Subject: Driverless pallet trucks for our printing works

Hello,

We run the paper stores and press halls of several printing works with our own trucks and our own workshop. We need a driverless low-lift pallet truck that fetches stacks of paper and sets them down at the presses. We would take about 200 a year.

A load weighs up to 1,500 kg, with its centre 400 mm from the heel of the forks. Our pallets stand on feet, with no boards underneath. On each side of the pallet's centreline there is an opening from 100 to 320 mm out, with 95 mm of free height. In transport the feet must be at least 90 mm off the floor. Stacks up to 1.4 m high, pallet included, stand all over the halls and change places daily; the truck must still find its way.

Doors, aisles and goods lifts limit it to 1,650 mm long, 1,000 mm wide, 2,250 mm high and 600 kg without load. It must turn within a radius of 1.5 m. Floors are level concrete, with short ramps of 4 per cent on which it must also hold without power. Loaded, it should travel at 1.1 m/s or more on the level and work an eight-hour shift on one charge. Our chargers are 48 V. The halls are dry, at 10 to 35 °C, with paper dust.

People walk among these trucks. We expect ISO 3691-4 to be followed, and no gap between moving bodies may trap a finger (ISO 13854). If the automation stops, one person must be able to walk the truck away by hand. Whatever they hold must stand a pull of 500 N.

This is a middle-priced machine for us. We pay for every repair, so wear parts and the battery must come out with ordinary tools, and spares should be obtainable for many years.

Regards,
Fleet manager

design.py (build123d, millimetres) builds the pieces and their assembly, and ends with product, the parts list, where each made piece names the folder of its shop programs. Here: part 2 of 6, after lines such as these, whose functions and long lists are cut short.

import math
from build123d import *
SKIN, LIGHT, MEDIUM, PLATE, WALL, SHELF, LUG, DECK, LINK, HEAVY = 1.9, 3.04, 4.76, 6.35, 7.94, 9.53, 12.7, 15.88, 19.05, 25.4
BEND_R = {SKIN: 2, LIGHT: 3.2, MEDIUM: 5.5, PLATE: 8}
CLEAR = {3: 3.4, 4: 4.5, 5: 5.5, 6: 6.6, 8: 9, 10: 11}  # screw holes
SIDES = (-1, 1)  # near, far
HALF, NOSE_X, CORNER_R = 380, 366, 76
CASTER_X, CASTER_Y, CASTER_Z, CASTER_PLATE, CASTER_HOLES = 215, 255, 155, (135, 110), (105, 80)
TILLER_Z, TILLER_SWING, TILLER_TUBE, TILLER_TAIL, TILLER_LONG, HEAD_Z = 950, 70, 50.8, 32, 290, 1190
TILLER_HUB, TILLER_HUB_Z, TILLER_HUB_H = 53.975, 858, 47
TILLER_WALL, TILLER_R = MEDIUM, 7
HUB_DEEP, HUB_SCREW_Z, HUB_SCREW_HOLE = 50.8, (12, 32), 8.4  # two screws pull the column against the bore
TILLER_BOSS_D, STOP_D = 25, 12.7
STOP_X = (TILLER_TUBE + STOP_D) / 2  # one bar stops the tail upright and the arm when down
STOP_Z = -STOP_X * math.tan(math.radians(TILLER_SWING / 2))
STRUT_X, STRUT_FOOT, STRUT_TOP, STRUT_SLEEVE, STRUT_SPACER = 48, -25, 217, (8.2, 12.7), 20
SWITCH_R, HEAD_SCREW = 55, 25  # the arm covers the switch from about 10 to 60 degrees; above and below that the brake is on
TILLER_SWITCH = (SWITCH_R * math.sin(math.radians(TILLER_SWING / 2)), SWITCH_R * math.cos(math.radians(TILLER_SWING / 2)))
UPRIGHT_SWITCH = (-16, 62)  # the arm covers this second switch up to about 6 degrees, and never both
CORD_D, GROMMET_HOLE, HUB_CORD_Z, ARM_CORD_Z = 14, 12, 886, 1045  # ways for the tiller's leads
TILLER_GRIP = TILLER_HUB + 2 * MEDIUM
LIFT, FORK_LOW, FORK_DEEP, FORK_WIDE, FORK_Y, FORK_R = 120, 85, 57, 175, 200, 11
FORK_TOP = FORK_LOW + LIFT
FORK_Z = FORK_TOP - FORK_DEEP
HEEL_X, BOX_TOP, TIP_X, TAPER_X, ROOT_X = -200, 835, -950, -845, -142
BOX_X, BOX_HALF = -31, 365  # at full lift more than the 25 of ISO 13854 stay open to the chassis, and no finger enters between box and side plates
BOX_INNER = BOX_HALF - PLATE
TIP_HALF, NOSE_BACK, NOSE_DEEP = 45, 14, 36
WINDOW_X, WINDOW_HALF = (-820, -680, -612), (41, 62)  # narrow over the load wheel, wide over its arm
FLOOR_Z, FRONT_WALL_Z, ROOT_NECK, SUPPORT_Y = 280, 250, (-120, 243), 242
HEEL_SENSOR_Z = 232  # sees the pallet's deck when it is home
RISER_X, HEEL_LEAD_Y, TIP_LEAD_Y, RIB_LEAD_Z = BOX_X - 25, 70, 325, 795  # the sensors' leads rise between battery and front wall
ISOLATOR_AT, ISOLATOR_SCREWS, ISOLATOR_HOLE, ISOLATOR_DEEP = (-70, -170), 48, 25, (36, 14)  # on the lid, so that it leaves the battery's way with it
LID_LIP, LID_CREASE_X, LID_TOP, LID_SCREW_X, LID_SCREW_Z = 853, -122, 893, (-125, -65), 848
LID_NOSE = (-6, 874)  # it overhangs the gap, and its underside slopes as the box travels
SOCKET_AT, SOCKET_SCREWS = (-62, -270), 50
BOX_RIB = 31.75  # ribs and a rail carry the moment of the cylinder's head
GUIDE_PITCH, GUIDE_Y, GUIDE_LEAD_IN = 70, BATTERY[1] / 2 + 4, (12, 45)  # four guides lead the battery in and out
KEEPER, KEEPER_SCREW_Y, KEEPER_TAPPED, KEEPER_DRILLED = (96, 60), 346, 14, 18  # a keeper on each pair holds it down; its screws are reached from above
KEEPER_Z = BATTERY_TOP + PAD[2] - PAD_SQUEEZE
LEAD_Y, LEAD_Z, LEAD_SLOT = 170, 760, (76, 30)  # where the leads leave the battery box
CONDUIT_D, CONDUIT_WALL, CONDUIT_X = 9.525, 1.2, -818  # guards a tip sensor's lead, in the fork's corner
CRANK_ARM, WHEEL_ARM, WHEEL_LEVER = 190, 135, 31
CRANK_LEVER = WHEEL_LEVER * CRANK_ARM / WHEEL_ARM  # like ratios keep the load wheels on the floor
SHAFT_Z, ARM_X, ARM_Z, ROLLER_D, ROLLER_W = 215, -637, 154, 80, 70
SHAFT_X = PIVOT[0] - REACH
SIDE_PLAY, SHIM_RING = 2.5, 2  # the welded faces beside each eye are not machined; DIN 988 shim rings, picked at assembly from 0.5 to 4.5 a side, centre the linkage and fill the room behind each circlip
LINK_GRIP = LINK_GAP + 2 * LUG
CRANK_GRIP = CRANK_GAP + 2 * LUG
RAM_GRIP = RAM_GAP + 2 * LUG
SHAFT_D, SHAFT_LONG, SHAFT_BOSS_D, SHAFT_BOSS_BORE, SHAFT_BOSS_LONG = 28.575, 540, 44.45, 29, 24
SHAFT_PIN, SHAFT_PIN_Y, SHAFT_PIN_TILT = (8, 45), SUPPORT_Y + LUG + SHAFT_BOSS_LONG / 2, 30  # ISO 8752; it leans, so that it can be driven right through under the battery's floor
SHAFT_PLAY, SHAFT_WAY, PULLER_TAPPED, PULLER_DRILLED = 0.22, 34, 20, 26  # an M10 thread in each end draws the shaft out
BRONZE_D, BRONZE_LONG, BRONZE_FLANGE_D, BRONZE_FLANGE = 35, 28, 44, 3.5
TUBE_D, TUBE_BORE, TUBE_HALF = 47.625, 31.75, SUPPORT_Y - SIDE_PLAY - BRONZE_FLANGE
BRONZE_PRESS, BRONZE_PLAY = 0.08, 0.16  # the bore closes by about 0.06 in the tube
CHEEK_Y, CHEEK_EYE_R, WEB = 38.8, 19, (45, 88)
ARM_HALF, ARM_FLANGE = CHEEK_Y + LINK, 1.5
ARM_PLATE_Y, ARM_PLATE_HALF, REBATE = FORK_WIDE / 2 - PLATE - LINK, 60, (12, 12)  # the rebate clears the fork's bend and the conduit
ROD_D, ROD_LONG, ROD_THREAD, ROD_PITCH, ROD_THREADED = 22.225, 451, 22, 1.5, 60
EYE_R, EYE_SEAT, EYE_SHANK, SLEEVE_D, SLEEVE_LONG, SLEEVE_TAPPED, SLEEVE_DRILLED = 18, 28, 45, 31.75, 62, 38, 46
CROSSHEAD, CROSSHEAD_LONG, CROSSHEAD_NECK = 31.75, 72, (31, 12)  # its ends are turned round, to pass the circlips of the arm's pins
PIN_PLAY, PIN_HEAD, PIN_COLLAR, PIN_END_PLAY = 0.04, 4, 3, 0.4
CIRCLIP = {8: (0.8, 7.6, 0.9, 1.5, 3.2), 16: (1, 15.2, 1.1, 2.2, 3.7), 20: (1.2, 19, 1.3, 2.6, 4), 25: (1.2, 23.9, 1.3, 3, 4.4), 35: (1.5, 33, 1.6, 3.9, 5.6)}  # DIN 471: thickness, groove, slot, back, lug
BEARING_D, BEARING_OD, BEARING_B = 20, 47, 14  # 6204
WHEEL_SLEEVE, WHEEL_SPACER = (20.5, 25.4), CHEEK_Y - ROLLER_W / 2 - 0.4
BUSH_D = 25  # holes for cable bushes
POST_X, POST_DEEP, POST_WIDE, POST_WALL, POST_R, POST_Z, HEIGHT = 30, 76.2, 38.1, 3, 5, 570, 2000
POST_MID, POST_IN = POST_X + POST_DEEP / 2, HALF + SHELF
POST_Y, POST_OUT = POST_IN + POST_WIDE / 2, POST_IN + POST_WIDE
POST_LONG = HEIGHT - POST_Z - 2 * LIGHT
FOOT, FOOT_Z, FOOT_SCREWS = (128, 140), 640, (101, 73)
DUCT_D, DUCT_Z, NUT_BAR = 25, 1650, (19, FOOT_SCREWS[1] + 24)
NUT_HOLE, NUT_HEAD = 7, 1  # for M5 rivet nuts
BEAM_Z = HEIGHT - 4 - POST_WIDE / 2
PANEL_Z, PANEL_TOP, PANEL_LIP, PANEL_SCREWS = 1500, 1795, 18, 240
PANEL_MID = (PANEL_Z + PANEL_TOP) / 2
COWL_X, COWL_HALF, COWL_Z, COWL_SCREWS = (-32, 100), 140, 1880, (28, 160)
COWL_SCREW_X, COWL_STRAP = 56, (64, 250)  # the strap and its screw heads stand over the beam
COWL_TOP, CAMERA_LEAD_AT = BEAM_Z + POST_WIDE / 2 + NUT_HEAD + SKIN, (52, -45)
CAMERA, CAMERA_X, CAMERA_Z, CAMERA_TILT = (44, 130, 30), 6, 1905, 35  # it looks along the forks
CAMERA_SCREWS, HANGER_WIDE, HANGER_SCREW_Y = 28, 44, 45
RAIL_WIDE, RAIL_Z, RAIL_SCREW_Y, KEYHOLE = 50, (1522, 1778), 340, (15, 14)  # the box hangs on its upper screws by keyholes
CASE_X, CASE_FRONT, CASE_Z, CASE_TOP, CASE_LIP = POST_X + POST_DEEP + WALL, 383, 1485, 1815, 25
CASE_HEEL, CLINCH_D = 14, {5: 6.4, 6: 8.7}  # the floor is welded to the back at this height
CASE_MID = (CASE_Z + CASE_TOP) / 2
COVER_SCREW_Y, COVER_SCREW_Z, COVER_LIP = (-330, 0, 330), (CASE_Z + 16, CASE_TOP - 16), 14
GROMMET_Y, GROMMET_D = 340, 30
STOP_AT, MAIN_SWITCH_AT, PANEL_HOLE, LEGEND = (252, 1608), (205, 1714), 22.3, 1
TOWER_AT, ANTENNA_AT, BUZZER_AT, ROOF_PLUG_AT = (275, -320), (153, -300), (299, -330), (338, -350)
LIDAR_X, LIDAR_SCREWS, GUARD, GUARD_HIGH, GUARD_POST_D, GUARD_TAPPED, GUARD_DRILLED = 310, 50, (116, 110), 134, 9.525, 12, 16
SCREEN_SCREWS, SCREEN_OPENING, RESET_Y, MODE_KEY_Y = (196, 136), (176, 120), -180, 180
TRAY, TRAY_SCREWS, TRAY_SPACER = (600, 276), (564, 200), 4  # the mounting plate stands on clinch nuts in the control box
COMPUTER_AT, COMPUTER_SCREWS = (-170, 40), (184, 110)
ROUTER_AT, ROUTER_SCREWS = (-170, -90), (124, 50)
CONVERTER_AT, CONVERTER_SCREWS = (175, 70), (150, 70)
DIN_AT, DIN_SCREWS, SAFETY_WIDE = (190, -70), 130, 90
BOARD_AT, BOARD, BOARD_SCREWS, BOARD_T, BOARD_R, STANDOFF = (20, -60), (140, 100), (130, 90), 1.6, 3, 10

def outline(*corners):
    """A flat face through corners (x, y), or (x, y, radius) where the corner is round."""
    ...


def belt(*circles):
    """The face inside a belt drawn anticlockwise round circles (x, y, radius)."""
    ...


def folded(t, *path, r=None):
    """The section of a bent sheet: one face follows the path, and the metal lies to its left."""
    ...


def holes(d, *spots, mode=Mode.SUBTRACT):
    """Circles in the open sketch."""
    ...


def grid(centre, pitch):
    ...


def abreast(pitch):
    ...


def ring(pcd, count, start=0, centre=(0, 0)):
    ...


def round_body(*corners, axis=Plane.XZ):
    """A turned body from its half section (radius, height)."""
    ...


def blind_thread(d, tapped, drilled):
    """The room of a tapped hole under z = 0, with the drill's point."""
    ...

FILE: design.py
def make_tiller_cheek():
    foot, half = TILLER_HUB_Z + 8 - TILLER_Z, HUB_DEEP / 2 - 4
    with BuildPart() as cheek:
        with BuildSketch(Plane.XZ):
            add(belt((-half, foot, 0), (half, foot, 0), (STRUT_X, STRUT_FOOT, 12), (*TILLER_SWITCH, 12), (*UPRIGHT_SWITCH, 12)))
            holes(16, (0, 0))
            holes(8, (STRUT_X, STRUT_FOOT))
            holes(STOP_D + 0.1, (STOP_X, STOP_Z))
            holes(12, TILLER_SWITCH, UPRIGHT_SWITCH)
        extrude(amount=MEDIUM / 2, both=True)
    return cheek.part


def make_tiller_stop():
    with BuildPart() as bar:
        Cylinder(STOP_D / 2, TILLER_GRIP)
    return bar.part


def make_tiller_arm():
    with BuildPart() as arm:
        with BuildSketch(Plane.XY.offset(-TILLER_TAIL)):
            RectangleRounded(TILLER_TUBE, TILLER_TUBE, TILLER_R)
            RectangleRounded(TILLER_TUBE - 2 * TILLER_WALL, TILLER_TUBE - 2 * TILLER_WALL, TILLER_R - TILLER_WALL, mode=Mode.SUBTRACT)
        extrude(amount=TILLER_TAIL + TILLER_LONG)
        with BuildSketch(Plane.XZ):
            Circle(TILLER_BOSS_D / 2)
            holes(5, (0, HEAD_Z + HEAD_SCREW - TILLER_Z), mode=Mode.ADD)
        extrude(amount=TILLER_TUBE, both=True, mode=Mode.SUBTRACT)
        with BuildSketch(Plane.YZ):
            holes(GROMMET_HOLE, (0, ARM_CORD_Z - TILLER_Z), mode=Mode.ADD)
        extrude(amount=-TILLER_TUBE, mode=Mode.SUBTRACT)
    return arm.part


def sleeve_section(bore, d, long, lead=0.5):
    """A plain sleeve about its middle, with a lead-in at each mouth."""
    return [(bore / 2 + lead, -long / 2), (d / 2, -long / 2), (d / 2, long / 2), (bore / 2 + lead, long / 2), (bore / 2, long / 2 - lead), (bore / 2, lead - long / 2)]


def make_tiller_boss():
    return round_body(*sleeve_section(18, TILLER_BOSS_D - 0.1, TILLER_TUBE))


def make_strut_lug():
    with BuildPart() as lug:
        with BuildSketch(Plane.XZ):
            add(belt((0, 0, 12), (-STRUT_X - 4, 12, 4), (-STRUT_X - 4, -18, 4)))
            holes(8, (0, 0))
        extrude(amount=PLATE / 2, both=True)
    return lug.part


def make_strut_spacer():
    return round_body(*sleeve_section(*STRUT_SLEEVE, STRUT_SPACER, 0.3))


# Fork frame


def make_battery_box():
    ears = (LID_SCREW_X[0] - 20, LID_SCREW_X[1] + 20)
    with BuildPart() as box:
        with BuildSketch(Plane.XY.offset(FORK_Z)):
            add(folded(PLATE, (BOX_X, BOX_HALF), (HEEL_X, BOX_HALF), (HEEL_X, -BOX_HALF), (BOX_X, -BOX_HALF)))
        extrude(amount=LID_TOP - FORK_Z)
        with BuildSketch(Plane.XZ):  # the top edge, with an ear for the lid's screws
            add(outline((HEEL_X - 9, BOX_TOP), (ears[0], BOX_TOP), (ears[0], LID_SCREW_Z + 12, 8), (ears[1], LID_SCREW_Z + 12, 8), (ears[1], BOX_TOP), (9, BOX_TOP), (9, LID_TOP + 9), (HEEL_X - 9, LID_TOP + 9)))
            holes(5, *[(x, LID_SCREW_Z) for x in LID_SCREW_X], mode=Mode.ADD)
        extrude(amount=BOX_HALF, both=True, mode=Mode.SUBTRACT)
        with BuildSketch(Plane.YZ.offset(HEEL_X)):
            with Locations(*[(s * FORK_Y, FORK_Z) for s in SIDES]):
                RectangleRounded(FORK_WIDE + 0.6, 2 * FORK_DEEP, FORK_R + PLATE, mode=Mode.ADD)
            holes(18, (0, HEEL_SENSOR_Z), mode=Mode.ADD)
        extrude(amount=PLATE, mode=Mode.SUBTRACT)
        with BuildSketch(Plane.XZ.offset(-BOX_HALF)):  # the crank shaft's way in, plugged after it
            holes(SHAFT_WAY, (SHAFT_X, SHAFT_Z), mode=Mode.ADD)
        extrude(amount=PLATE, mode=Mode.SUBTRACT)
    return box.part


def make_box_front():
    with BuildPart() as wall:
        with BuildSketch(Plane.YZ):
            add(outline((-BOX_INNER, FRONT_WALL_Z), (BOX_INNER, FRONT_WALL_Z), (BOX_INNER, BOX_TOP), (-BOX_INNER, BOX_TOP)))
            with Locations((LEAD_Y, LEAD_Z)):
                SlotOverall(*LEAD_SLOT, mode=Mode.SUBTRACT)
        extrude(amount=PLATE)
    return wall.part


def make_box_rib():
    with BuildPart() as rib:
        Box(BOX_RIB, LUG, BOX_TOP - LUG - FLOOR_Z - PLATE, align=(Align.CENTER, Align.CENTER, Align.MIN))
        with BuildSketch(Plane.XZ):  # the near tip sensor's lead
            holes(GROMMET_HOLE, (0, RIB_LEAD_Z - FLOOR_Z - PLATE), mode=Mode.ADD)
        extrude(amount=LUG, both=True, mode=Mode.SUBTRACT)
    return rib.part


def make_box_rail():
    with BuildPart() as rail:
        Box(BOX_RIB, 2 * BOX_INNER, LUG)
    return rail.part


def make_battery_guide():  # a far one
    high, (back, down) = KEEPER_Z - FLOOR_Z - PLATE, GUIDE_LEAD_IN
    with BuildPart() as guide:
        with BuildSketch(Plane.YZ):
            add(outline((GUIDE_Y, 0), (BOX_INNER, 0), (BOX_INNER, high), (GUIDE_Y + back, high), (GUIDE_Y, high - down, 40)))
        extrude(amount=LUG / 2, both=True)
        with Locations((0, KEEPER_SCREW_Y, high)):
            add(blind_thread(6, KEEPER_TAPPED, KEEPER_DRILLED), mode=Mode.SUBTRACT)
    return guide.part


def keeper_holes():
    return [(s * GUIDE_PITCH / 2, KEEPER_SCREW_Y) for s in SIDES]


def make_battery_keeper():  # the far one
    with BuildPart() as keeper:
        with BuildSketch():
            with Locations((0, BOX_INNER - 1.5 - KEEPER[1] / 2)):
                RectangleRounded(*KEEPER, 6)
            holes(CLEAR[6], *keeper_holes())
        extrude(amount=PLATE)
    return keeper.part


def riser_holes():
    return [(RISER_X, y) for y in (-TIP_LEAD_Y, TIP_LEAD_Y, HEEL_LEAD_Y)]


def make_battery_floor():
    back, front, r = HEEL_X + PLATE, BOX_X - PLATE, BEND_R[PLATE] + 0.5
    with BuildPart() as floor:
        with BuildSketch():
            add(outline((back, -BOX_INNER, r), (front, -BOX_INNER), (front, BOX_INNER), (back, BOX_INNER, r)))
            holes(BUSH_D, *riser_holes())
        extrude(amount=PLATE)
    return floor.part


def make_shaft_plate():  # slotted over the end of the fork's top, and welded to it above and below
    back, front, low, under = HEEL_X + PLATE, BOX_X - PLATE, SHAFT_Z - 42, FORK_TOP - PLATE - 0.3
    with BuildPart() as plate:
        with BuildSketch(Plane.XZ):
            add(outline((back, FORK_TOP), (ROOT_X, FORK_TOP), (ROOT_X, under), (back, under), (back, under - 10), (ROOT_X, low, 30), (SHAFT_X + 26, low, 25), (front, FRONT_WALL_Z), (front, FLOOR_Z), (back, FLOOR_Z)))
            holes(SHAFT_D + SHAFT_PLAY, (SHAFT_X, SHAFT_Z))
        extrude(amount=LUG / 2, both=True)
    return plate.part


def make_shaft_boss():  # welded on the far shaft plate; a spring pin through it keeps the crank shaft from turning and sliding
    with BuildPart() as boss:
        add(round_body(*sleeve_section(SHAFT_BOSS_BORE, SHAFT_BOSS_D, SHAFT_BOSS_LONG)))
        with BuildSketch(Plane.YZ):
            Circle(SHAFT_PIN[0] / 2)
        extrude(amount=SHAFT_BOSS_D, both=True, mode=Mode.SUBTRACT)
    return boss.part


def make_root_plate():  # lapped on a flange of the fork, it runs on over the crank tube to the front wall
    back, front, (neck_x, neck_z) = HEEL_X + PLATE, BOX_X - PLATE, ROOT_NECK
    with BuildPart() as plate:
        with BuildSketch(Plane.XZ):
            add(outline((back, FORK_Z), (ROOT_X, FORK_Z), (ROOT_X, FORK_TOP, 30), (neck_x, neck_z, 25), (front, neck_z), (front, FLOOR_Z), (back, FLOOR_Z)))
        extrude(amount=LUG / 2, both=True)
    return plate.part


def make_fork():
    half, bend = FORK_WIDE / 2, FORK_R + PLATE
    relief, neck = TAPER_X + PLATE + 1, half - bend - 4
    with BuildPart() as fork:
        with BuildSketch(Plane.YZ.offset(relief)):
            add(folded(PLATE, (half, ARM_Z - 25), (half, FORK_TOP), (-half, FORK_TOP), (-half, ARM_Z - 25), r=FORK_R))
        extrude(amount=ROOT_X - relief)
        with BuildSketch(Plane.XZ):  # the flanges' lower edge, with an ear round the wheel arm's pin
            add(outline((relief - 5, ARM_Z - 30), (ROOT_X + 5, ARM_Z - 30), (ROOT_X + 5, FORK_Z), (ARM_X + 42, FORK_Z, 15), (ARM_X + 14, ARM_Z - 19, 15),
                        (ARM_X - 14, ARM_Z - 19, 15), (ARM_X - 42, FORK_Z, 15), (relief + 70, FORK_Z, 40), (relief - 5, FORK_TOP - PLATE - NOSE_DEEP)))
            holes(20, (ARM_X, ARM_Z), mode=Mode.ADD)
        extrude(amount=half, both=True, mode=Mode.SUBTRACT)
        with BuildSketch(Plane.XY.offset(FORK_TOP - PLATE)):  # the tapered tip
            near = [(relief + 20, -neck), (TAPER_X, -neck), (TAPER_X, -half), (TIP_X, -TIP_HALF, 25)]
            add(outline(*near, *[(c[0], -c[1], *c[2:]) for c in near[::-1]]))
        extrude(amount=PLATE)
        with BuildSketch(Plane.XY.offset(FORK_TOP - PLATE)):  # wheel window
            (tip, step, heel), (narrow, wide) = WINDOW_X, WINDOW_HALF
            near = [(tip, -narrow, 10), (step - 30, -narrow, 20), (step, -wide, 20), (heel, -wide, 8)]
            add(outline(*near, *[(c[0], -c[1], *c[2:]) for c in near[::-1]]))
        extrude(amount=PLATE, mode=Mode.SUBTRACT)
    return fork.part


def make_fork_conduit():
    with BuildPart() as conduit:
        with BuildSketch(Plane.YZ.offset(CONDUIT_X)):
            Circle(CONDUIT_D / 2)
            Circle(CONDUIT_D / 2 - CONDUIT_WALL, mode=Mode.SUBTRACT)
        extrude(amount=ROOT_X - CONDUIT_X)
    return conduit.part


def make_fork_nose():  # its legs are welded to the ends of the fork's flanges
    half, front, end = FORK_WIDE / 2, TIP_X + NOSE_BACK, TAPER_X + PLATE - 0.9
    with BuildPart() as nose:
        with BuildSketch(Plane.XY.offset(-NOSE_DEEP / 2)):
            add(folded(MEDIUM, (end, half), (front, TIP_HALF), (front, -TIP_HALF), (end, -half)))
        extrude(amount=NOSE_DEEP)
        with BuildSketch(Plane.YZ.offset(front)):
            Circle(18.5 / 2)
        extrude(amount=MEDIUM, mode=Mode.SUBTRACT)
    return nose.part


def make_arm_plate():  # welded to the fork's flange and top, it carries a wheel arm's pin
    top, low = FORK_TOP - PLATE - ARM_Z, FORK_Z - ARM_Z
    with BuildPart() as plate:
        with BuildSketch(Plane.XZ):
            add(outline((-ARM_PLATE_HALF, top), (-ARM_PLATE_HALF, low + 6), (-14, -19, 15), (14, -19, 15), (ARM_PLATE_HALF, low + 6), (ARM_PLATE_HALF, top)))
            Circle(20 / 2, mode=Mode.SUBTRACT)
        extrude(amount=LINK / 2, both=True)
        with Locations((0, LINK / 2, top)):
            Box(2 * ARM_PLATE_HALF, *REBATE, align=(Align.CENTER, Align.MAX, Align.MAX), mode=Mode.SUBTRACT)
    return plate.part


def lid_path():
    return (BOX_X, BOX_TOP), LID_NOSE, (LID_NOSE[0], LID_TOP), (LID_CREASE_X, LID_TOP), (HEEL_X, LID_LIP), (HEEL_X, BOX_TOP)


def make_battery_lid():
    with BuildPart() as lid:
        with BuildSketch(Plane.XZ):
            add(folded(SKIN, *lid_path()))
        extrude(amount=BOX_HALF, both=True)
        with Locations((*SOCKET_AT, LID_TOP)):
            Hole(18, depth=SKIN)
            with Locations(*abreast(SOCKET_SCREWS)):
                Hole(CLEAR[5] / 2, depth=SKIN)
        with Locations((*ISOLATOR_AT, LID_TOP)):
            Hole(ISOLATOR_HOLE / 2, depth=SKIN)
            with Locations(*abreast(ISOLATOR_SCREWS)):
                Hole(CLEAR[6] / 2, depth=SKIN)
    return lid.part


def make_lid_end():
    with BuildPart() as end:
        with BuildSketch(Plane.XZ):
            add(outline(*[(x, z, 0 if z == BOX_TOP else BEND_R[SKIN] + SKIN) for x, z in lid_path()]))
            holes(CLEAR[5], *[(x, LID_SCREW_Z) for x in LID_SCREW_X])
        extrude(amount=SKIN / 2, both=True)
    return end.part


# Lift linkage


def make_bell_crank():
    with BuildPart() as crank:
        with BuildSketch(Plane.XZ):
            add(belt((0, 0, 33), (0, -CRANK_LEVER, 22), (CRANK_ARM, 0, 21)))
            holes(TUBE_D + 0.3, (0, 0))
            holes(25, (0, -CRANK_LEVER))
            holes(20, (CRANK_ARM, 0))
        extrude(amount=LUG / 2, both=True)
    return crank.part


def crank_tube_section():
    end = [(TUBE_BORE / 2, TUBE_HALF - BRONZE_LONG - 2), (BRONZE_D / 2, TUBE_HALF - BRONZE_LONG - 2), (BRONZE_D / 2, TUBE_HALF - 0.5), (BRONZE_D / 2 + 0.5, TUBE_HALF), (TUBE_D / 2, TUBE_HALF)]
    return [(r, -z) for r, z in end] + end[::-1]


def make_crank_tube():
    with BuildPart() as tube:
        add(round_body(*crank_tube_section()))
        with BuildSketch(Plane.XZ):  # one nipple greases both bushes
            Circle(6 / 2)
        extrude(amount=-TUBE_D, mode=Mode.SUBTRACT)
    return tube.part


def bronze_bush_section():
    bore, r = (SHAFT_D + BRONZE_PLAY) / 2, (BRONZE_D + BRONZE_PRESS) / 2
    return [(bore, -BRONZE_LONG), (r - 0.5, -BRONZE_LONG), (r, 1 - BRONZE_LONG), (r, 0), (BRONZE_FLANGE_D / 2, 0), (BRONZE_FLANGE_D / 2, BRONZE_FLANGE),
            (bore + 0.5, BRONZE_FLANGE), (bore, BRONZE_FLANGE - 0.5)]


def make_crank_bush():
    return round_body(*bronze_bush_section())


def plain_pin(d, half, hole, *places):
    """A plain pin about its middle, cross-drilled for spring pins."""
    with BuildPart() as pin:
        add(round_body(*plain_pin_section(d, half)))
        with BuildSketch(Plane.YZ):
            holes(hole, *[(0, z) for z in places], mode=Mode.ADD)
        extrude(amount=d, both=True, mode=Mode.SUBTRACT)
    return pin.part


def plain_pin_section(d, half):
    return [(0, -half), (d / 2 - 1, -half), (d / 2, 1 - half), (d / 2, half - 1), (d / 2 - 1, half), (0, half)]


def make_crank_shaft():
    half = SHAFT_LONG / 2
    with BuildPart() as shaft:
        add(plain_pin(SHAFT_D, half, SHAFT_PIN[0], half - SHAFT_BOSS_LONG / 2))
        for way in (0, 180):
            with Locations(Rot(way, 0, 0) * Pos(0, 0, half)):
                add(blind_thread(10, PULLER_TAPPED, PULLER_DRILLED), mode=Mode.SUBTRACT)
    return shaft.part


def make_rod_pin():
    return round_body(*plain_pin_section(20 - PIN_PLAY, ARM_HALF))


def make_wheel_axle():
    return plain_pin(BEARING_D - 0.01, ARM_HALF, 5, -CHEEK_Y - LINK / 2, CHEEK_Y + LINK / 2)


def headed_pin_section(d, grip):
    """The head bears at z = 0; the groove takes a DIN 471 circlip."""
    r, head, (_, groove, slot, *_) = (d - PIN_PLAY) / 2, d / 2 + PIN_COLLAR, CIRCLIP[d]
    clip = -grip - PIN_END_PLAY
    end = clip - slot - 3
    return [(0, end), (r - 1, end), (r, end + 1), (r, clip - slot), (groove / 2, clip - slot), (groove / 2, clip), (r, clip), (r, 0), (head, 0), (head, PIN_HEAD - 1), (head - 1, PIN_HEAD), (0, PIN_HEAD)]


def make_link_pin():
    return round_body(*headed_pin_section(20, LINK_GRIP + SHIM_RING))


def make_pivot_pin():
    return round_body(*headed_pin_section(20, CRANK_GRIP + SHIM_RING))


def make_crank_pin():
    return round_body(*headed_pin_section(25, CRANK_GRIP + SHIM_RING))


def make_ram_pin():
    return round_body(*headed_pin_section(25, RAM_GRIP + SHIM_RING))


def make_tiller_pin():
    return round_body(*headed_pin_section(16, TILLER_GRIP))


def make_strut_pin():
    return round_body(*headed_pin_section(8, TILLER_GRIP))


def make_upper_link():
    with BuildPart() as link:
        with BuildSketch(Plane.XZ):
            add(belt((0, 0, 20), (CRANK_ARM, 0, 20)))
            holes(23, (0, 0), (CRANK_ARM, 0))  # bush seats, H7
        extrude(amount=LINK / 2, both=True)
    return link.part


def make_rod_eye():
    with BuildPart() as eye:
        with BuildSketch(Plane.XZ):
            add(belt((0, 0, EYE_R), (-EYE_SHANK, 9, 0), (-EYE_SHANK, -9, 0)))
            holes(EYE_SEAT, (0, 0))  # bush seat, H7
        extrude(amount=HEAVY / 2, both=True)
    return eye.part


def make_adjuster_sleeve():
    with BuildPart() as sleeve:
        Cylinder(SLEEVE_D / 2, SLEEVE_LONG, align=(Align.CENTER, Align.CENTER, Align.MIN))
        with Locations((0, 0, SLEEVE_LONG)):
            add(blind_thread(ROD_THREAD, SLEEVE_TAPPED, SLEEVE_DRILLED), mode=Mode.SUBTRACT)
    return sleeve.part


def push_rod_section():
    r, shoulder = ROD_THREAD / 2, ROD_LONG - ROD_THREADED
    return [(0, 0), (ROD_D / 2, 0), (ROD_D / 2, shoulder), (r, shoulder), (r, ROD_LONG - 1.2), (r - 1.2, ROD_LONG), (0, ROD_LONG)]


def make_push_rod():
    return round_body(*push_rod_section())


def make_crosshead():
    with BuildPart() as head:
        with BuildSketch(Plane.XZ):
            RegularPolygon(CROSSHEAD / 2, 6, major_radius=False, rotation=30)
            Circle(23 / 2, mode=Mode.SUBTRACT)  # bush seats, H7
        extrude(amount=CROSSHEAD_LONG / 2 - CROSSHEAD_NECK[1], both=True)
        with BuildSketch(Plane.XZ):
            Circle(CROSSHEAD_NECK[0] / 2)
            Circle(23 / 2, mode=Mode.SUBTRACT)
        extrude(amount=CROSSHEAD_LONG / 2, both=True)
    return head.part


def make_arm_cheek():
    with BuildPart() as cheek:
        with BuildSketch(Plane.XZ):
            add(belt((0, 0, CHEEK_EYE_R), (0, WHEEL_LEVER, CHEEK_EYE_R), (-WHEEL_ARM, 0, 20)))
            holes(23, (0, 0))  # bush seat, H7
            holes(20, (0, WHEEL_LEVER))
            holes(BEARING_D, (-WHEEL_ARM, 0))
        extrude(amount=LINK / 2, both=True)
        with Locations((-WHEEL_ARM, 0)):
            Cylinder(5 / 2, 60, mode=Mode.SUBTRACT)
        with BuildSketch(Plane.YZ):  # the rod pin's set screw, on the side that the rod doesn't push against
            holes(6, (0, WHEEL_LEVER), mode=Mode.ADD)
        extrude(amount=CHEEK_EYE_R, mode=Mode.SUBTRACT)
    return cheek.part


def make_arm_web():
    with BuildPart() as web:
        Box(WEB[1] - WEB[0], 2 * CHEEK_Y, LUG)
    return web.part


def make_wheel_sleeve():
    return round_body(*sleeve_section(*WHEEL_SLEEVE, ROLLER_W - 2 * BEARING_B))


def make_wheel_spacer():
    return round_body(*sleeve_section(*WHEEL_SLEEVE, WHEEL_SPACER, 0.3))


# Gantry


def post_tube(long):
    with BuildPart() as tube:
        with BuildSketch():
            RectangleRounded(POST_DEEP, POST_WIDE, POST_R)
            RectangleRounded(POST_DEEP - 2 * POST_WALL, POST_WIDE - 2 * POST_WALL, POST_R - POST_WALL, mode=Mode.SUBTRACT)
        extrude(amount=long)
    return tube.part


def drilled_post(inward):
    foot = POST_Z + LIGHT
    with BuildPart() as post:
        add(post_tube(POST_LONG))
        with BuildSketch(Plane.XZ):  # the cables run inside
            holes(DUCT_D, (0, FOOT_Z - foot), (0, DUCT_Z - foot), (0, BEAM_Z - foot), mode=Mode.ADD)
        extrude(amount=-inward * POST_WIDE, mode=Mode.SUBTRACT)
        with BuildSketch(Plane.YZ):
            holes(NUT_HOLE, *[(0, PANEL_MID + s * PANEL_SCREWS / 2 - foot) for s in SIDES], mode=Mode.ADD)
        extrude(amount=-POST_DEEP, mode=Mode.SUBTRACT)
    return post.part


def make_near_post():
    return drilled_post(1)


def make_far_post():
    return drilled_post(-1)


def make_top_beam():
    with BuildPart() as beam:
        add(post_tube(2 * POST_IN))
        with BuildSketch(Plane.XZ):
            holes(NUT_HOLE, *grid((COWL_SCREW_X - POST_MID, POST_IN), COWL_SCREWS), mode=Mode.ADD)
        extrude(amount=-POST_WIDE, mode=Mode.SUBTRACT)
        with BuildSketch(Plane.XZ):  # the camera's lead and its plug
            holes(DUCT_D, (CAMERA_LEAD_AT[0] - POST_MID, POST_IN - CAMERA_LEAD_AT[1]), mode=Mode.ADD)
        extrude(amount=POST_WIDE, mode=Mode.SUBTRACT)
    return beam.part

def make_post_cap():
    with BuildPart() as cap:
        with BuildSketch():
            RectangleRounded(POST_DEEP - 2, POST_WIDE - 2, POST_R - 1)
        extrude(amount=LIGHT)
    return cap.part


def make_post_foot():
    with BuildPart() as foot:
        with BuildSketch(Plane.XZ):
            RectangleRounded(*FOOT, 20)
            holes(CLEAR[10], *grid((0, 0), FOOT_SCREWS))
            holes(DUCT_D, (0, 0))
        extrude(amount=SHELF / 2, both=True)
    return foot.part


def make_case_rail():
    with BuildPart() as rail:
        with BuildSketch(Plane.YZ):
            RectangleRounded(2 * (POST_OUT - 10), RAIL_WIDE, 4)
            holes(8, *[(s * RAIL_SCREW_Y, 0) for s in SIDES])
        extrude(amount=WALL)
    return rail.part


def make_cross_panel():
    half, high, bend = POST_IN - 4, (PANEL_TOP - PANEL_Z) / 2, BEND_R[SKIN] + SKIN
    with BuildPart() as panel:
        with BuildSketch(Plane.XZ):
            add(folded(SKIN, (PANEL_LIP, high), (0, high), (0, -high), (PANEL_LIP, -high)))
        extrude(amount=half, both=True)
        with BuildSketch(Plane.YZ):
            RectangleRounded(2 * (POST_OUT - 3), 2 * (high - bend - 1), 3)
        extrude(amount=SKIN)
        with BuildSketch(Plane.YZ):
            holes(CLEAR[5] + 1, *grid((0, 0), (2 * POST_Y, PANEL_SCREWS)), mode=Mode.ADD)
            Circle(18.5 / 2)
        extrude(amount=SKIN, mode=Mode.SUBTRACT)
    return panel.part


def make_camera_cowl():
    top, bend = COWL_TOP, BEND_R[SKIN] + SKIN
    back, front = COWL_X
    with BuildPart() as cowl:
        with BuildSketch(Plane.XY.offset(COWL_Z)):
            add(folded(SKIN, (front, COWL_HALF), (back, COWL_HALF), (back, -COWL_HALF), (front, -COWL_HALF)))
        extrude(amount=top - bend - 0.5 - COWL_Z)
        with BuildSketch(Plane.XZ):
            add(folded(SKIN, (front, top), (back, top), (back, top - 20)))
        extrude(amount=COWL_HALF - bend - 0.5, both=True)
        with BuildSketch(Plane.XZ):  # the sides pass under the beam
            add(outline((POST_X - 1, top), (POST_X - 1, BEAM_Z - POST_WIDE / 2 - 1, 3), (front + 5, BEAM_Z - POST_WIDE / 2 - 1), (front + 5, top)))
        notch = extrude(amount=COWL_HALF, both=True, mode=Mode.PRIVATE)
        add(notch - Box(1000, 2 * (COWL_HALF - SKIN - 1), 3 * HEIGHT, mode=Mode.PRIVATE), mode=Mode.SUBTRACT)
        with Locations(*[(*p, top) for p in grid((COWL_SCREW_X, 0), COWL_SCREWS)]):
            Hole(CLEAR[5] / 2 + 0.5, depth=SKIN)
        with Locations(*[(CAMERA_X, s * HANGER_SCREW_Y, top) for s in SIDES]):
            Hole(CLEAR[5] / 2, depth=SKIN)
    return cowl.part


def make_cowl_strap():
    with BuildPart() as strap:
        with BuildSketch():
            RectangleRounded(*COWL_STRAP, 6)
            holes(CLEAR[5] + 1, *grid((0, 0), COWL_SCREWS))
        extrude(amount=SHELF)
    return strap.part


def make_camera_hanger():
    half, top, low = CAMERA[1] / 2 + MEDIUM, COWL_TOP - SKIN - CAMERA_Z, -20
    with BuildPart() as hanger:
        with BuildSketch(Plane.YZ):
            add(folded(MEDIUM, (half, low), (half, top), (-half, top), (-half, low)))
        extrude(amount=HANGER_WIDE / 2, both=True)
        with Locations(*[(0, s * HANGER_SCREW_Y, top) for s in SIDES]):
            Hole(5 / 2, depth=MEDIUM)
        with BuildSketch(Plane.XZ):
            holes(CLEAR[5], *ring(CAMERA_SCREWS, 2, -CAMERA_TILT), mode=Mode.ADD)
        extrude(amount=half, both=True, mode=Mode.SUBTRACT)
    return hanger.part


def make_control_box():
    with BuildPart() as box:
        with BuildSketch(Plane.XZ):
            add(folded(SKIN, (CASE_FRONT, CASE_TOP - CASE_LIP), (CASE_FRONT, CASE_TOP), (CASE_X, CASE_TOP), (CASE_X, CASE_Z + CASE_HEEL)))
        extrude(amount=HALF - SKIN, both=True)
        with BuildSketch(Plane.XY.offset(CASE_TOP)):
            holes(PANEL_HOLE, TOWER_AT, ANTENNA_AT, ROOF_PLUG_AT, (LIDAR_X, 0), mode=Mode.ADD)
            holes(CLEAR[5], *ring(LIDAR_SCREWS, 3, 0, (LIDAR_X, 0)), *grid((LIDAR_X - 4, 0), GUARD), mode=Mode.ADD)
        extrude(amount=-SKIN, mode=Mode.SUBTRACT)
        with BuildSketch(Plane.YZ.offset(CASE_X)):
            holes(CLEAR[8] + 1, *[(s * RAIL_SCREW_Y, RAIL_Z[0]) for s in SIDES], mode=Mode.ADD)
            holes(KEYHOLE[0], *[(s * RAIL_SCREW_Y, RAIL_Z[1] - KEYHOLE[1]) for s in SIDES], mode=Mode.ADD)
            with Locations(*[(s * RAIL_SCREW_Y, RAIL_Z[1] - KEYHOLE[1] / 2) for s in SIDES]):
                SlotCenterToCenter(KEYHOLE[1], CLEAR[8], rotation=90)
            holes(CLINCH_D[6], *grid((0, CASE_MID), TRAY_SCREWS), mode=Mode.ADD)
            holes(GROMMET_D, *[(s * GROMMET_Y, DUCT_Z) for s in SIDES], mode=Mode.ADD)
        extrude(amount=SKIN, mode=Mode.SUBTRACT)
        with BuildSketch(Plane.YZ.offset(CASE_FRONT)):  # for M5 clinch nuts
            holes(CLINCH_D[5], *[(y, COVER_SCREW_Z[1]) for y in COVER_SCREW_Y], mode=Mode.ADD)
        extrude(amount=-SKIN, mode=Mode.SUBTRACT)
    return box.part


def make_box_floor():
    with BuildPart() as floor:
        with BuildSketch(Plane.XZ):
            add(folded(SKIN, (CASE_X, CASE_Z + CASE_HEEL), (CASE_X, CASE_Z), (CASE_FRONT, CASE_Z), (CASE_FRONT, CASE_Z + CASE_LIP)))
        extrude(amount=HALF - SKIN, both=True)
        with BuildSketch(Plane.XY.offset(CASE_Z)):
            holes(PANEL_HOLE, BUZZER_AT, mode=Mode.ADD)
            with Locations((CASE_X + 110, 0)):  # vents
                with GridLocations(0, 16, 1, 15):
                    SlotOverall(70, 4)
        extrude(amount=SKIN, mode=Mode.SUBTRACT)
        with BuildSketch(Plane.YZ.offset(CASE_FRONT)):  # for M5 clinch nuts
            holes(CLINCH_D[5], *[(y, COVER_SCREW_Z[0]) for y in COVER_SCREW_Y], mode=Mode.ADD)
        extrude(amount=-SKIN, mode=Mode.SUBTRACT)
    return floor.part


def case_side(*controls):
    with BuildPart() as side:
        with BuildSketch(Plane.XZ):
            with Locations(((CASE_X + CASE_FRONT) / 2, CASE_MID)):
                RectangleRounded(CASE_FRONT - CASE_X, CASE_TOP - CASE_Z, BEND_R[SKIN] + SKIN)
            holes(PANEL_HOLE, *controls)
        extrude(amount=SKIN / 2, both=True)
    return side.part


def make_near_box_side():
    return case_side(STOP_AT, MAIN_SWITCH_AT)


def make_far_box_side():
    return case_side(STOP_AT)


def make_box_cover():
    half = HALF + SKIN + 1.5
    with BuildPart() as cover:
        with BuildSketch(Plane.XY.offset(CASE_Z)):
            add(folded(SKIN, (SKIN - COVER_LIP, -half), (SKIN, -half), (SKIN, half), (SKIN - COVER_LIP, half)))
        extrude(amount=CASE_TOP - CASE_Z)
        with BuildSketch(Plane.YZ):
            holes(CLEAR[5] + 1, *[(y, z) for y in COVER_SCREW_Y for z in COVER_SCREW_Z], mode=Mode.ADD)
            holes(CLEAR[4], *grid((0, CASE_MID), SCREEN_SCREWS), mode=Mode.ADD)
            holes(PANEL_HOLE, (RESET_Y, CASE_MID), (MODE_KEY_Y, CASE_MID), mode=Mode.ADD)
            with Locations((0, CASE_MID)):
                RectangleRounded(*SCREEN_OPENING, 3)
        extrude(amount=SKIN, mode=Mode.SUBTRACT)
    return cover.part


def module_holes():
    return [*grid(COMPUTER_AT, COMPUTER_SCREWS), *grid(ROUTER_AT, ROUTER_SCREWS), *grid(CONVERTER_AT, CONVERTER_SCREWS), *[(DIN_AT[0] + s * DIN_SCREWS / 2, DIN_AT[1]) for s in SIDES]]


def make_mounting_plate():
    with BuildPart() as plate:
        with BuildSketch():
            RectangleRounded(*TRAY, 6)
            holes(CLEAR[6], *grid((0, 0), TRAY_SCREWS))
            holes(4, *module_holes())
            holes(3, *grid(BOARD_AT, BOARD_SCREWS))
        extrude(amount=MEDIUM)
    return plate.part


def make_io_board():
    with BuildPart() as board:
        with BuildSketch():
            RectangleRounded(*BOARD, BOARD_R)
            holes(3.2, *grid((0, 0), BOARD_SCREWS))
        extrude(amount=BOARD_T)
    return board.part


def make_guard_roof():
    with BuildPart() as roof:
        with BuildSketch():
            RectangleRounded(GUARD[0] + 16, GUARD[1] + 16, 8)
            holes(CLEAR[5], *grid((0, 0), GUARD))
        extrude(amount=MEDIUM)
    return roof.part


def make_guard_post():
    with BuildPart() as post:
        Cylinder(GUARD_POST_D / 2, GUARD_HIGH)
        for way in (0, 180):
            with Locations(Rot(way, 0, 0) * Pos(0, 0, GUARD_HIGH / 2)):
                add(blind_thread(5, GUARD_TAPPED, GUARD_DRILLED), mode=Mode.SUBTRACT)
    return post.part


# Bought units: caster, brake, gas spring, stop button, rivet nut, grease nipple

# The sprung casters steady the truck and leave its weight on the drive tyre
CASTER_D, CASTER_W, CASTER_TRAIL, CASTER_STEEL, CASTER_RACE = 125, 40, 38, 5, (80, 10)
CASTER_PIVOT_X, CASTER_SWING, CASTER_ARM_Y = 36, (-4.5, 6), 22.5  # between its stops the wheel falls 6 and rises 8
CASTER_SPRING_X, CASTER_SPRING_Y, CASTER_SPRING = -15, 41, (18, 27, 58)
CASTER_AXLE_Z = CASTER_D / 2 - CASTER_Z
CASTER_CROWN_Z = -2 * CASTER_STEEL - CASTER_RACE[1]
CASTER_SEAT_Z = CASTER_CROWN_Z - CASTER_SPRING[2]
CASTER_SPRINGS = [(CASTER_SPRING_X, s * CASTER_SPRING_Y) for s in SIDES]


def make_caster_plate():
    race, mid = CASTER_RACE[0] / 2, -CASTER_STEEL - CASTER_RACE[1] / 2
    with BuildPart() as plate:
        with BuildSketch():
            RectangleRounded(*CASTER_PLATE, 12)
            holes(CLEAR[8], *grid((0, 0), CASTER_HOLES))
        extrude(amount=-CASTER_STEEL)
        add(round_body((0, -CASTER_STEEL), (race - 6, -CASTER_STEEL), (race, mid), (8, mid), (8, CASTER_CROWN_Z - 0.2), (12, CASTER_CROWN_Z - 0.2), (10, CASTER_CROWN_Z - 3), (0, CASTER_CROWN_Z - 3)))  # race and king pin
    return plate.part


def caster_stop_z(angle, face_z, r):
    """How high a collar of radius r stands that a face of the springs' seat meets when the arm has swung by that angle."""
    turn = math.radians(angle)
    return CASTER_AXLE_Z + (face_z - CASTER_AXLE_Z) / math.cos(turn) + (CASTER_PIVOT_X - CASTER_SPRING_X + r) * math.tan(turn)


def make_caster_fork():
    race, mid, top, leg = CASTER_RACE[0] / 2, -CASTER_STEEL - CASTER_RACE[1] / 2, CASTER_CROWN_Z + CASTER_STEEL, CASTER_ARM_Y + CASTER_STEEL + 0.5
    droop, bump = caster_stop_z(CASTER_SWING[0], CASTER_SEAT_Z - CASTER_STEEL, 9), caster_stop_z(CASTER_SWING[1], CASTER_SEAT_Z, 8.5)
    with BuildPart() as fork:
        with BuildSketch(Plane.XY.offset(CASTER_CROWN_Z)):  # crown
            near = [(48, -leg - CASTER_STEEL), (24, -leg - CASTER_STEEL), (2, -57, 8), (-32, -57, 8)]
            add(outline(*near[::-1], *[(c[0], -c[1], *c[2:]) for c in near]))
        extrude(amount=CASTER_STEEL)
        add(round_body((0, top), (race - 9, top), (race, mid), (0, mid)))
        Hole(8.1)
        for s in SIDES:  # legs
            with BuildSketch(Plane.XZ.offset(s * leg)):
                add(belt((CASTER_PIVOT_X, CASTER_AXLE_Z, 12), (48, CASTER_CROWN_Z, 0), (4, CASTER_CROWN_Z, 0)))
            extrude(amount=s * CASTER_STEEL)
        with Locations(Pos(CASTER_PIVOT_X, 0, CASTER_AXLE_Z) * Rot(90, 0, 0)):
            Cylinder(6, 2 * (leg + CASTER_STEEL + 4))
        with Locations(*CASTER_SPRINGS):  # a rod in each spring, with the two stops
            add(round_body((0, CASTER_CROWN_Z), (8.5, CASTER_CROWN_Z), (8.5, bump), (4, bump), (4, droop), (9, droop), (9, droop - 7), (0, droop - 7)))
    return fork.part


def make_caster_arm():
    side = CASTER_ARM_Y + CASTER_STEEL
    with BuildPart() as arm:
        for s in SIDES:
            with BuildSketch(Plane.XZ.offset(s * CASTER_ARM_Y)):
                add(belt((-CASTER_TRAIL, CASTER_AXLE_Z, 13), (CASTER_PIVOT_X, CASTER_AXLE_Z, 12)))
            extrude(amount=s * CASTER_STEEL)
        with BuildSketch(Plane.XY.offset(CASTER_SEAT_Z)):  # the springs' seats
            with Locations(*CASTER_SPRINGS):
                RectangleRounded(30, 2 * (CASTER_SPRING_Y - CASTER_ARM_Y - 1), 3)
                Circle(6.5, mode=Mode.SUBTRACT)
        extrude(amount=-CASTER_STEEL)
        with Locations(Pos(-CASTER_TRAIL, 0, CASTER_AXLE_Z) * Rot(90, 0, 0)):
            Cylinder(6, 2 * (side + 6))
        with Locations(Pos(CASTER_PIVOT_X, 0, CASTER_AXLE_Z) * Rot(90, 0, 0)):
            Cylinder(10, 2 * side)
            Cylinder(6.05, 2 * side, mode=Mode.SUBTRACT)
    return arm.part


def make_caster_wheel():
    hub, half, r = CASTER_ARM_Y - 0.2, CASTER_W / 2, CASTER_D / 2
    near = [(6.05, -hub), (14, -hub), (14, -8), (r - 20, -8), (r - 16, -half), (r, -half, 6)]
    return round_body(*near, *[(c[0], -c[1], *c[2:]) for c in near[::-1]])


SPRING_BRAKE_OD = 103  # coil body's diameter
SPRING_BRAKE_L = 49.8  # length from the mounting face
SPRING_BRAKE_PCD = 90  # circle of the three mounting screws
SPRING_BRAKE_HOLE = 5.3  # hole for a mounting screw
SPRING_BRAKE_SLEEVE = 9  # diameter of the spacer sleeves round the screws
SPRING_BRAKE_FLANGE = 7  # thickness of the steel flange on z = 0, which the disc rubs on
SPRING_BRAKE_DISC = 7  # friction disc's thickness
SPRING_BRAKE_PLATE = 6  # armature plate's thickness
SPRING_BRAKE_GAP = 0.2  # air gap when braked
SPRING_BRAKE_BORE = 19  # hub's bore, H7
SPRING_BRAKE_KEY = 6  # keyway's width
SPRING_BRAKE_KH = 2.8  # keyway's depth in the hub
SPRING_BRAKE_HUB = 30  # hub's outer diameter
SPRING_BRAKE_HL = 20  # hub's length
SPRING_BRAKE_WIRE = 1.6  # lead's outer diameter


def spring_brake_helper(d, low, high):
    """Upright round bars where the three screws pass."""
    with BuildPart() as bars:
        with Locations(*[(SPRING_BRAKE_PCD / 2 * math.cos(math.radians(a)), SPRING_BRAKE_PCD / 2 * math.sin(math.radians(a)), (low + high) / 2) for a in (90, 210, 330)]):
            Cylinder(d / 2, high - low)
    return bars.part


def make_spring_brake_body():
    low = SPRING_BRAKE_FLANGE + SPRING_BRAKE_DISC + SPRING_BRAKE_PLATE + SPRING_BRAKE_GAP
    with BuildPart() as body:
        with Locations((0, 0, (low + SPRING_BRAKE_L) / 2)):
            Cylinder(SPRING_BRAKE_OD / 2, SPRING_BRAKE_L - low)
        chamfer(body.edges().group_by(Axis.Z)[-1], 0.01 * SPRING_BRAKE_OD)
        with Locations((0, 0, SPRING_BRAKE_L)):
            Cylinder(SPRING_BRAKE_PCD * 0.36, 1.6, mode=Mode.SUBTRACT)  # shallow recess on the back
        add(spring_brake_helper(SPRING_BRAKE_SLEEVE, 0, low + 1))
        with Locations((0, 0, SPRING_BRAKE_FLANGE / 2)):
            Cylinder(SPRING_BRAKE_OD / 2, SPRING_BRAKE_FLANGE)
        with Locations((0, 0, SPRING_BRAKE_L / 2)):
            Cylinder(SPRING_BRAKE_HUB / 2 + 0.5, SPRING_BRAKE_L, mode=Mode.SUBTRACT)
        add(spring_brake_helper(SPRING_BRAKE_HOLE, 0, SPRING_BRAKE_L), mode=Mode.SUBTRACT)
        with Locations((0, -SPRING_BRAKE_OD / 2, low + 0.3 * (SPRING_BRAKE_L - low))):
            Box(2 * SPRING_BRAKE_WIRE + 1, 6, SPRING_BRAKE_WIRE + 1, mode=Mode.SUBTRACT)  # where the leads come out
    return body.part


def make_spring_brake_plate():
    low = SPRING_BRAKE_FLANGE + SPRING_BRAKE_DISC
    with BuildPart() as plate:
        with Locations((0, 0, low + SPRING_BRAKE_PLATE / 2)):
            Cylinder(SPRING_BRAKE_OD / 2 - 0.5, SPRING_BRAKE_PLATE)
            Cylinder(SPRING_BRAKE_HUB / 2 + 0.5, SPRING_BRAKE_PLATE, mode=Mode.SUBTRACT)
        add(spring_brake_helper(SPRING_BRAKE_SLEEVE + 0.4, low, low + SPRING_BRAKE_PLATE), mode=Mode.SUBTRACT)  # it slides on the sleeves
    return plate.part


def make_spring_brake_rotor():
    with BuildPart() as rotor:
        with Locations((0, 0, SPRING_BRAKE_FLANGE + SPRING_BRAKE_DISC / 2)):
            Cylinder((SPRING_BRAKE_PCD - SPRING_BRAKE_SLEEVE) / 2 - 1, SPRING_BRAKE_DISC)
        with Locations((0, 0, SPRING_BRAKE_FLANGE + SPRING_BRAKE_HL / 2)):
            Cylinder(SPRING_BRAKE_HUB / 2, SPRING_BRAKE_HL)
            Cylinder(SPRING_BRAKE_BORE / 2, SPRING_BRAKE_HL, mode=Mode.SUBTRACT)
            Box(SPRING_BRAKE_KEY, SPRING_BRAKE_BORE / 2 + SPRING_BRAKE_KH, SPRING_BRAKE_HL, align=(Align.CENTER, Align.MIN, Align.CENTER), mode=Mode.SUBTRACT)
    return rotor.part


GAS_SPRING_EYES_L = 245  # length extended, between the eyes' middles
GAS_SPRING_EYES_STROKE = 80  # stroke
GAS_SPRING_EYES_ROD = 8  # rod diameter
GAS_SPRING_EYES_TUBE = 18  # tube diameter
GAS_SPRING_EYES_BODY = 122  # tube length
GAS_SPRING_EYES_PIN = 8.1  # hole in the eye
GAS_SPRING_EYES_EYE = 16  # eye's outer diameter
GAS_SPRING_EYES_T = 10  # eye's thickness
GAS_SPRING_EYES_END = 20  # eye's middle to its shoulder


def gas_spring_eyes_helper(x, way):
    with BuildPart() as eye:  # a flat eye at x, its neck pointing along way
        Cylinder(GAS_SPRING_EYES_EYE / 2, GAS_SPRING_EYES_T)
        with Locations((way * (GAS_SPRING_EYES_END - 3) / 2, 0, 0)):
            Box(GAS_SPRING_EYES_END - 3, 0.8 * GAS_SPRING_EYES_EYE, GAS_SPRING_EYES_T)
        with Locations(Location((way * (GAS_SPRING_EYES_END - 1.5), 0, 0), (0, 90, 0))):
            Cylinder(0.45 * GAS_SPRING_EYES_EYE, 3)  # the round shoulder
        Cylinder(GAS_SPRING_EYES_PIN / 2, GAS_SPRING_EYES_T, mode=Mode.SUBTRACT)
    return eye.part.moved(Location((x, 0, 0)))


def make_gas_spring_eyes_tube():
    with BuildPart() as tube:
        with Locations(Location((GAS_SPRING_EYES_END, 0, 0), (0, 90, 0))):
            Cylinder(GAS_SPRING_EYES_TUBE / 2, GAS_SPRING_EYES_BODY, align=(Align.CENTER, Align.CENTER, Align.MIN))
        fillet(tube.faces().sort_by(Axis.X)[0].edges(), 0.2 * GAS_SPRING_EYES_TUBE)
        fillet(tube.faces().sort_by(Axis.X)[-1].edges(), 0.1 * GAS_SPRING_EYES_TUBE)
        with Locations(Location((GAS_SPRING_EYES_END + GAS_SPRING_EYES_BODY - 0.6 * GAS_SPRING_EYES_TUBE, 0, 0), (0, 90, 0))):
            Torus(GAS_SPRING_EYES_TUBE / 2 + 0.6, 1.2, mode=Mode.SUBTRACT)  # the groove rolled in to hold the rod's guide
        with Locations(Location((GAS_SPRING_EYES_END + GAS_SPRING_EYES_BODY, 0, 0), (0, 90, 0))):
            Cylinder(GAS_SPRING_EYES_ROD / 2 + 0.1, GAS_SPRING_EYES_BODY - 6, align=(Align.CENTER, Align.CENTER, Align.MAX), mode=Mode.SUBTRACT)
        add(gas_spring_eyes_helper(0, 1))
    return tube.part


def make_gas_spring_eyes_rod():
    with BuildPart() as rod:
        with Locations(Location((GAS_SPRING_EYES_L - GAS_SPRING_EYES_END, 0, 0), (0, 90, 0))):
            Cylinder(GAS_SPRING_EYES_ROD / 2, GAS_SPRING_EYES_L - 2 * GAS_SPRING_EYES_END - 8 - GAS_SPRING_EYES_STROKE, align=(Align.CENTER, Align.CENTER, Align.MAX))  # its inner end stops short of the tube's end when pushed in
        add(gas_spring_eyes_helper(GAS_SPRING_EYES_L, -1))
    return rod.part


EMERGENCY_STOP_D = 22  # threaded body in the hole
EMERGENCY_STOP_COLLAR = 29.5  # collar diameter
EMERGENCY_STOP_COLLAR_H = 11  # collar height
EMERGENCY_STOP_HEAD = 40  # mushroom head diameter
EMERGENCY_STOP_HEAD_H = 19  # head height
EMERGENCY_STOP_RISE = 39  # head's top above the panel, without a key
EMERGENCY_STOP_TRAVEL = 5  # travel to the latch
EMERGENCY_STOP_KEY_D = 0  # lock barrel in the head, 0 for twist release
EMERGENCY_STOP_PANEL = 2  # panel thickness that it is drawn for
EMERGENCY_STOP_MAX_PANEL = 5  # thickest panel
EMERGENCY_STOP_NUT = 29  # fixing ring diameter
EMERGENCY_STOP_NUT_H = 6  # fixing ring height
EMERGENCY_STOP_DEEP = 47  # depth behind the panel's front, without solder tabs
EMERGENCY_STOP_BLOCK_W = 10  # width of one contact block
EMERGENCY_STOP_BLOCK_L = 38  # length of the contact blocks
EMERGENCY_STOP_BLOCKS = 2  # contact blocks side by side
EMERGENCY_STOP_SCREW = 5.5  # head of a terminal screw, turned from behind (0: solder tabs)
EMERGENCY_STOP_TERM_W = 0  # solder tab's width (0: screw terminals)
EMERGENCY_STOP_TERM_T = 0  # solder tab's thickness
EMERGENCY_STOP_TERM_L = 0  # solder tab's length


def make_emergency_stop_body():
    with BuildPart() as body:
        Cylinder(EMERGENCY_STOP_COLLAR / 2, EMERGENCY_STOP_COLLAR_H, align=(Align.CENTER, Align.CENTER, Align.MIN))
        fillet(body.edges().group_by(Axis.Z)[-1], 1.2)
        Cylinder(EMERGENCY_STOP_D / 2, EMERGENCY_STOP_MAX_PANEL + EMERGENCY_STOP_NUT_H + 2, rotation=(180, 0, 0), align=(Align.CENTER, Align.CENTER, Align.MIN))
        with Locations((0, 0, EMERGENCY_STOP_COLLAR_H)):
            Cylinder(0.41 * EMERGENCY_STOP_D + 0.15, 2 * EMERGENCY_STOP_TRAVEL + 2, mode=Mode.SUBTRACT)  # the head's stem slides here
    return body.part


def make_emergency_stop_head():
    with BuildPart() as head:
        with Locations((0, 0, EMERGENCY_STOP_RISE - EMERGENCY_STOP_HEAD_H / 2)):
            Cylinder(EMERGENCY_STOP_HEAD / 2, EMERGENCY_STOP_HEAD_H)
        fillet(head.edges().group_by(Axis.Z)[-1], 0.5 * EMERGENCY_STOP_HEAD_H)
        fillet(head.edges().group_by(Axis.Z)[0], 1.5)
        with Locations((0, 0, EMERGENCY_STOP_COLLAR_H - 0.8)):
            Cylinder(0.41 * EMERGENCY_STOP_D, EMERGENCY_STOP_RISE - EMERGENCY_STOP_COLLAR_H - 2, align=(Align.CENTER, Align.CENTER, Align.MIN))
        if EMERGENCY_STOP_KEY_D:
            with Locations((0, 0, EMERGENCY_STOP_RISE - 1)):
                Cylinder(EMERGENCY_STOP_KEY_D / 2, 5, align=(Align.CENTER, Align.CENTER, Align.MIN))
            with Locations((0, 0, EMERGENCY_STOP_RISE + 4)):
                Box(2, 0.55 * EMERGENCY_STOP_KEY_D, 6, mode=Mode.SUBTRACT)  # keyway
        else:
            with BuildSketch(Plane.XY.offset(EMERGENCY_STOP_RISE)):  # arrows that show the way to turn
                for a in (0, 120, 240):
                    SlotArc(CenterArc((0, 0), 0.19 * EMERGENCY_STOP_HEAD, a, 60), 0.035 * EMERGENCY_STOP_HEAD)
                    with Locations(Location((0.19 * EMERGENCY_STOP_HEAD * math.cos(math.radians(a)), 0.19 * EMERGENCY_STOP_HEAD * math.sin(math.radians(a)), 0), (0, 0, a + 30))):
                        RegularPolygon(0.07 * EMERGENCY_STOP_HEAD, 3)
            extrude(amount=-0.7, mode=Mode.SUBTRACT)
    return head.part


def make_emergency_stop_nut():
    with BuildPart() as nut:
        with Locations((0, 0, -EMERGENCY_STOP_PANEL - EMERGENCY_STOP_NUT_H / 2)):
            Cylinder(EMERGENCY_STOP_NUT / 2, EMERGENCY_STOP_NUT_H)
            with PolarLocations(EMERGENCY_STOP_NUT / 2, 12):
                Cylinder(0.05 * EMERGENCY_STOP_NUT, EMERGENCY_STOP_NUT_H, mode=Mode.SUBTRACT)
            Cylinder(EMERGENCY_STOP_D / 2, EMERGENCY_STOP_NUT_H, mode=Mode.SUBTRACT)
    return nut.part
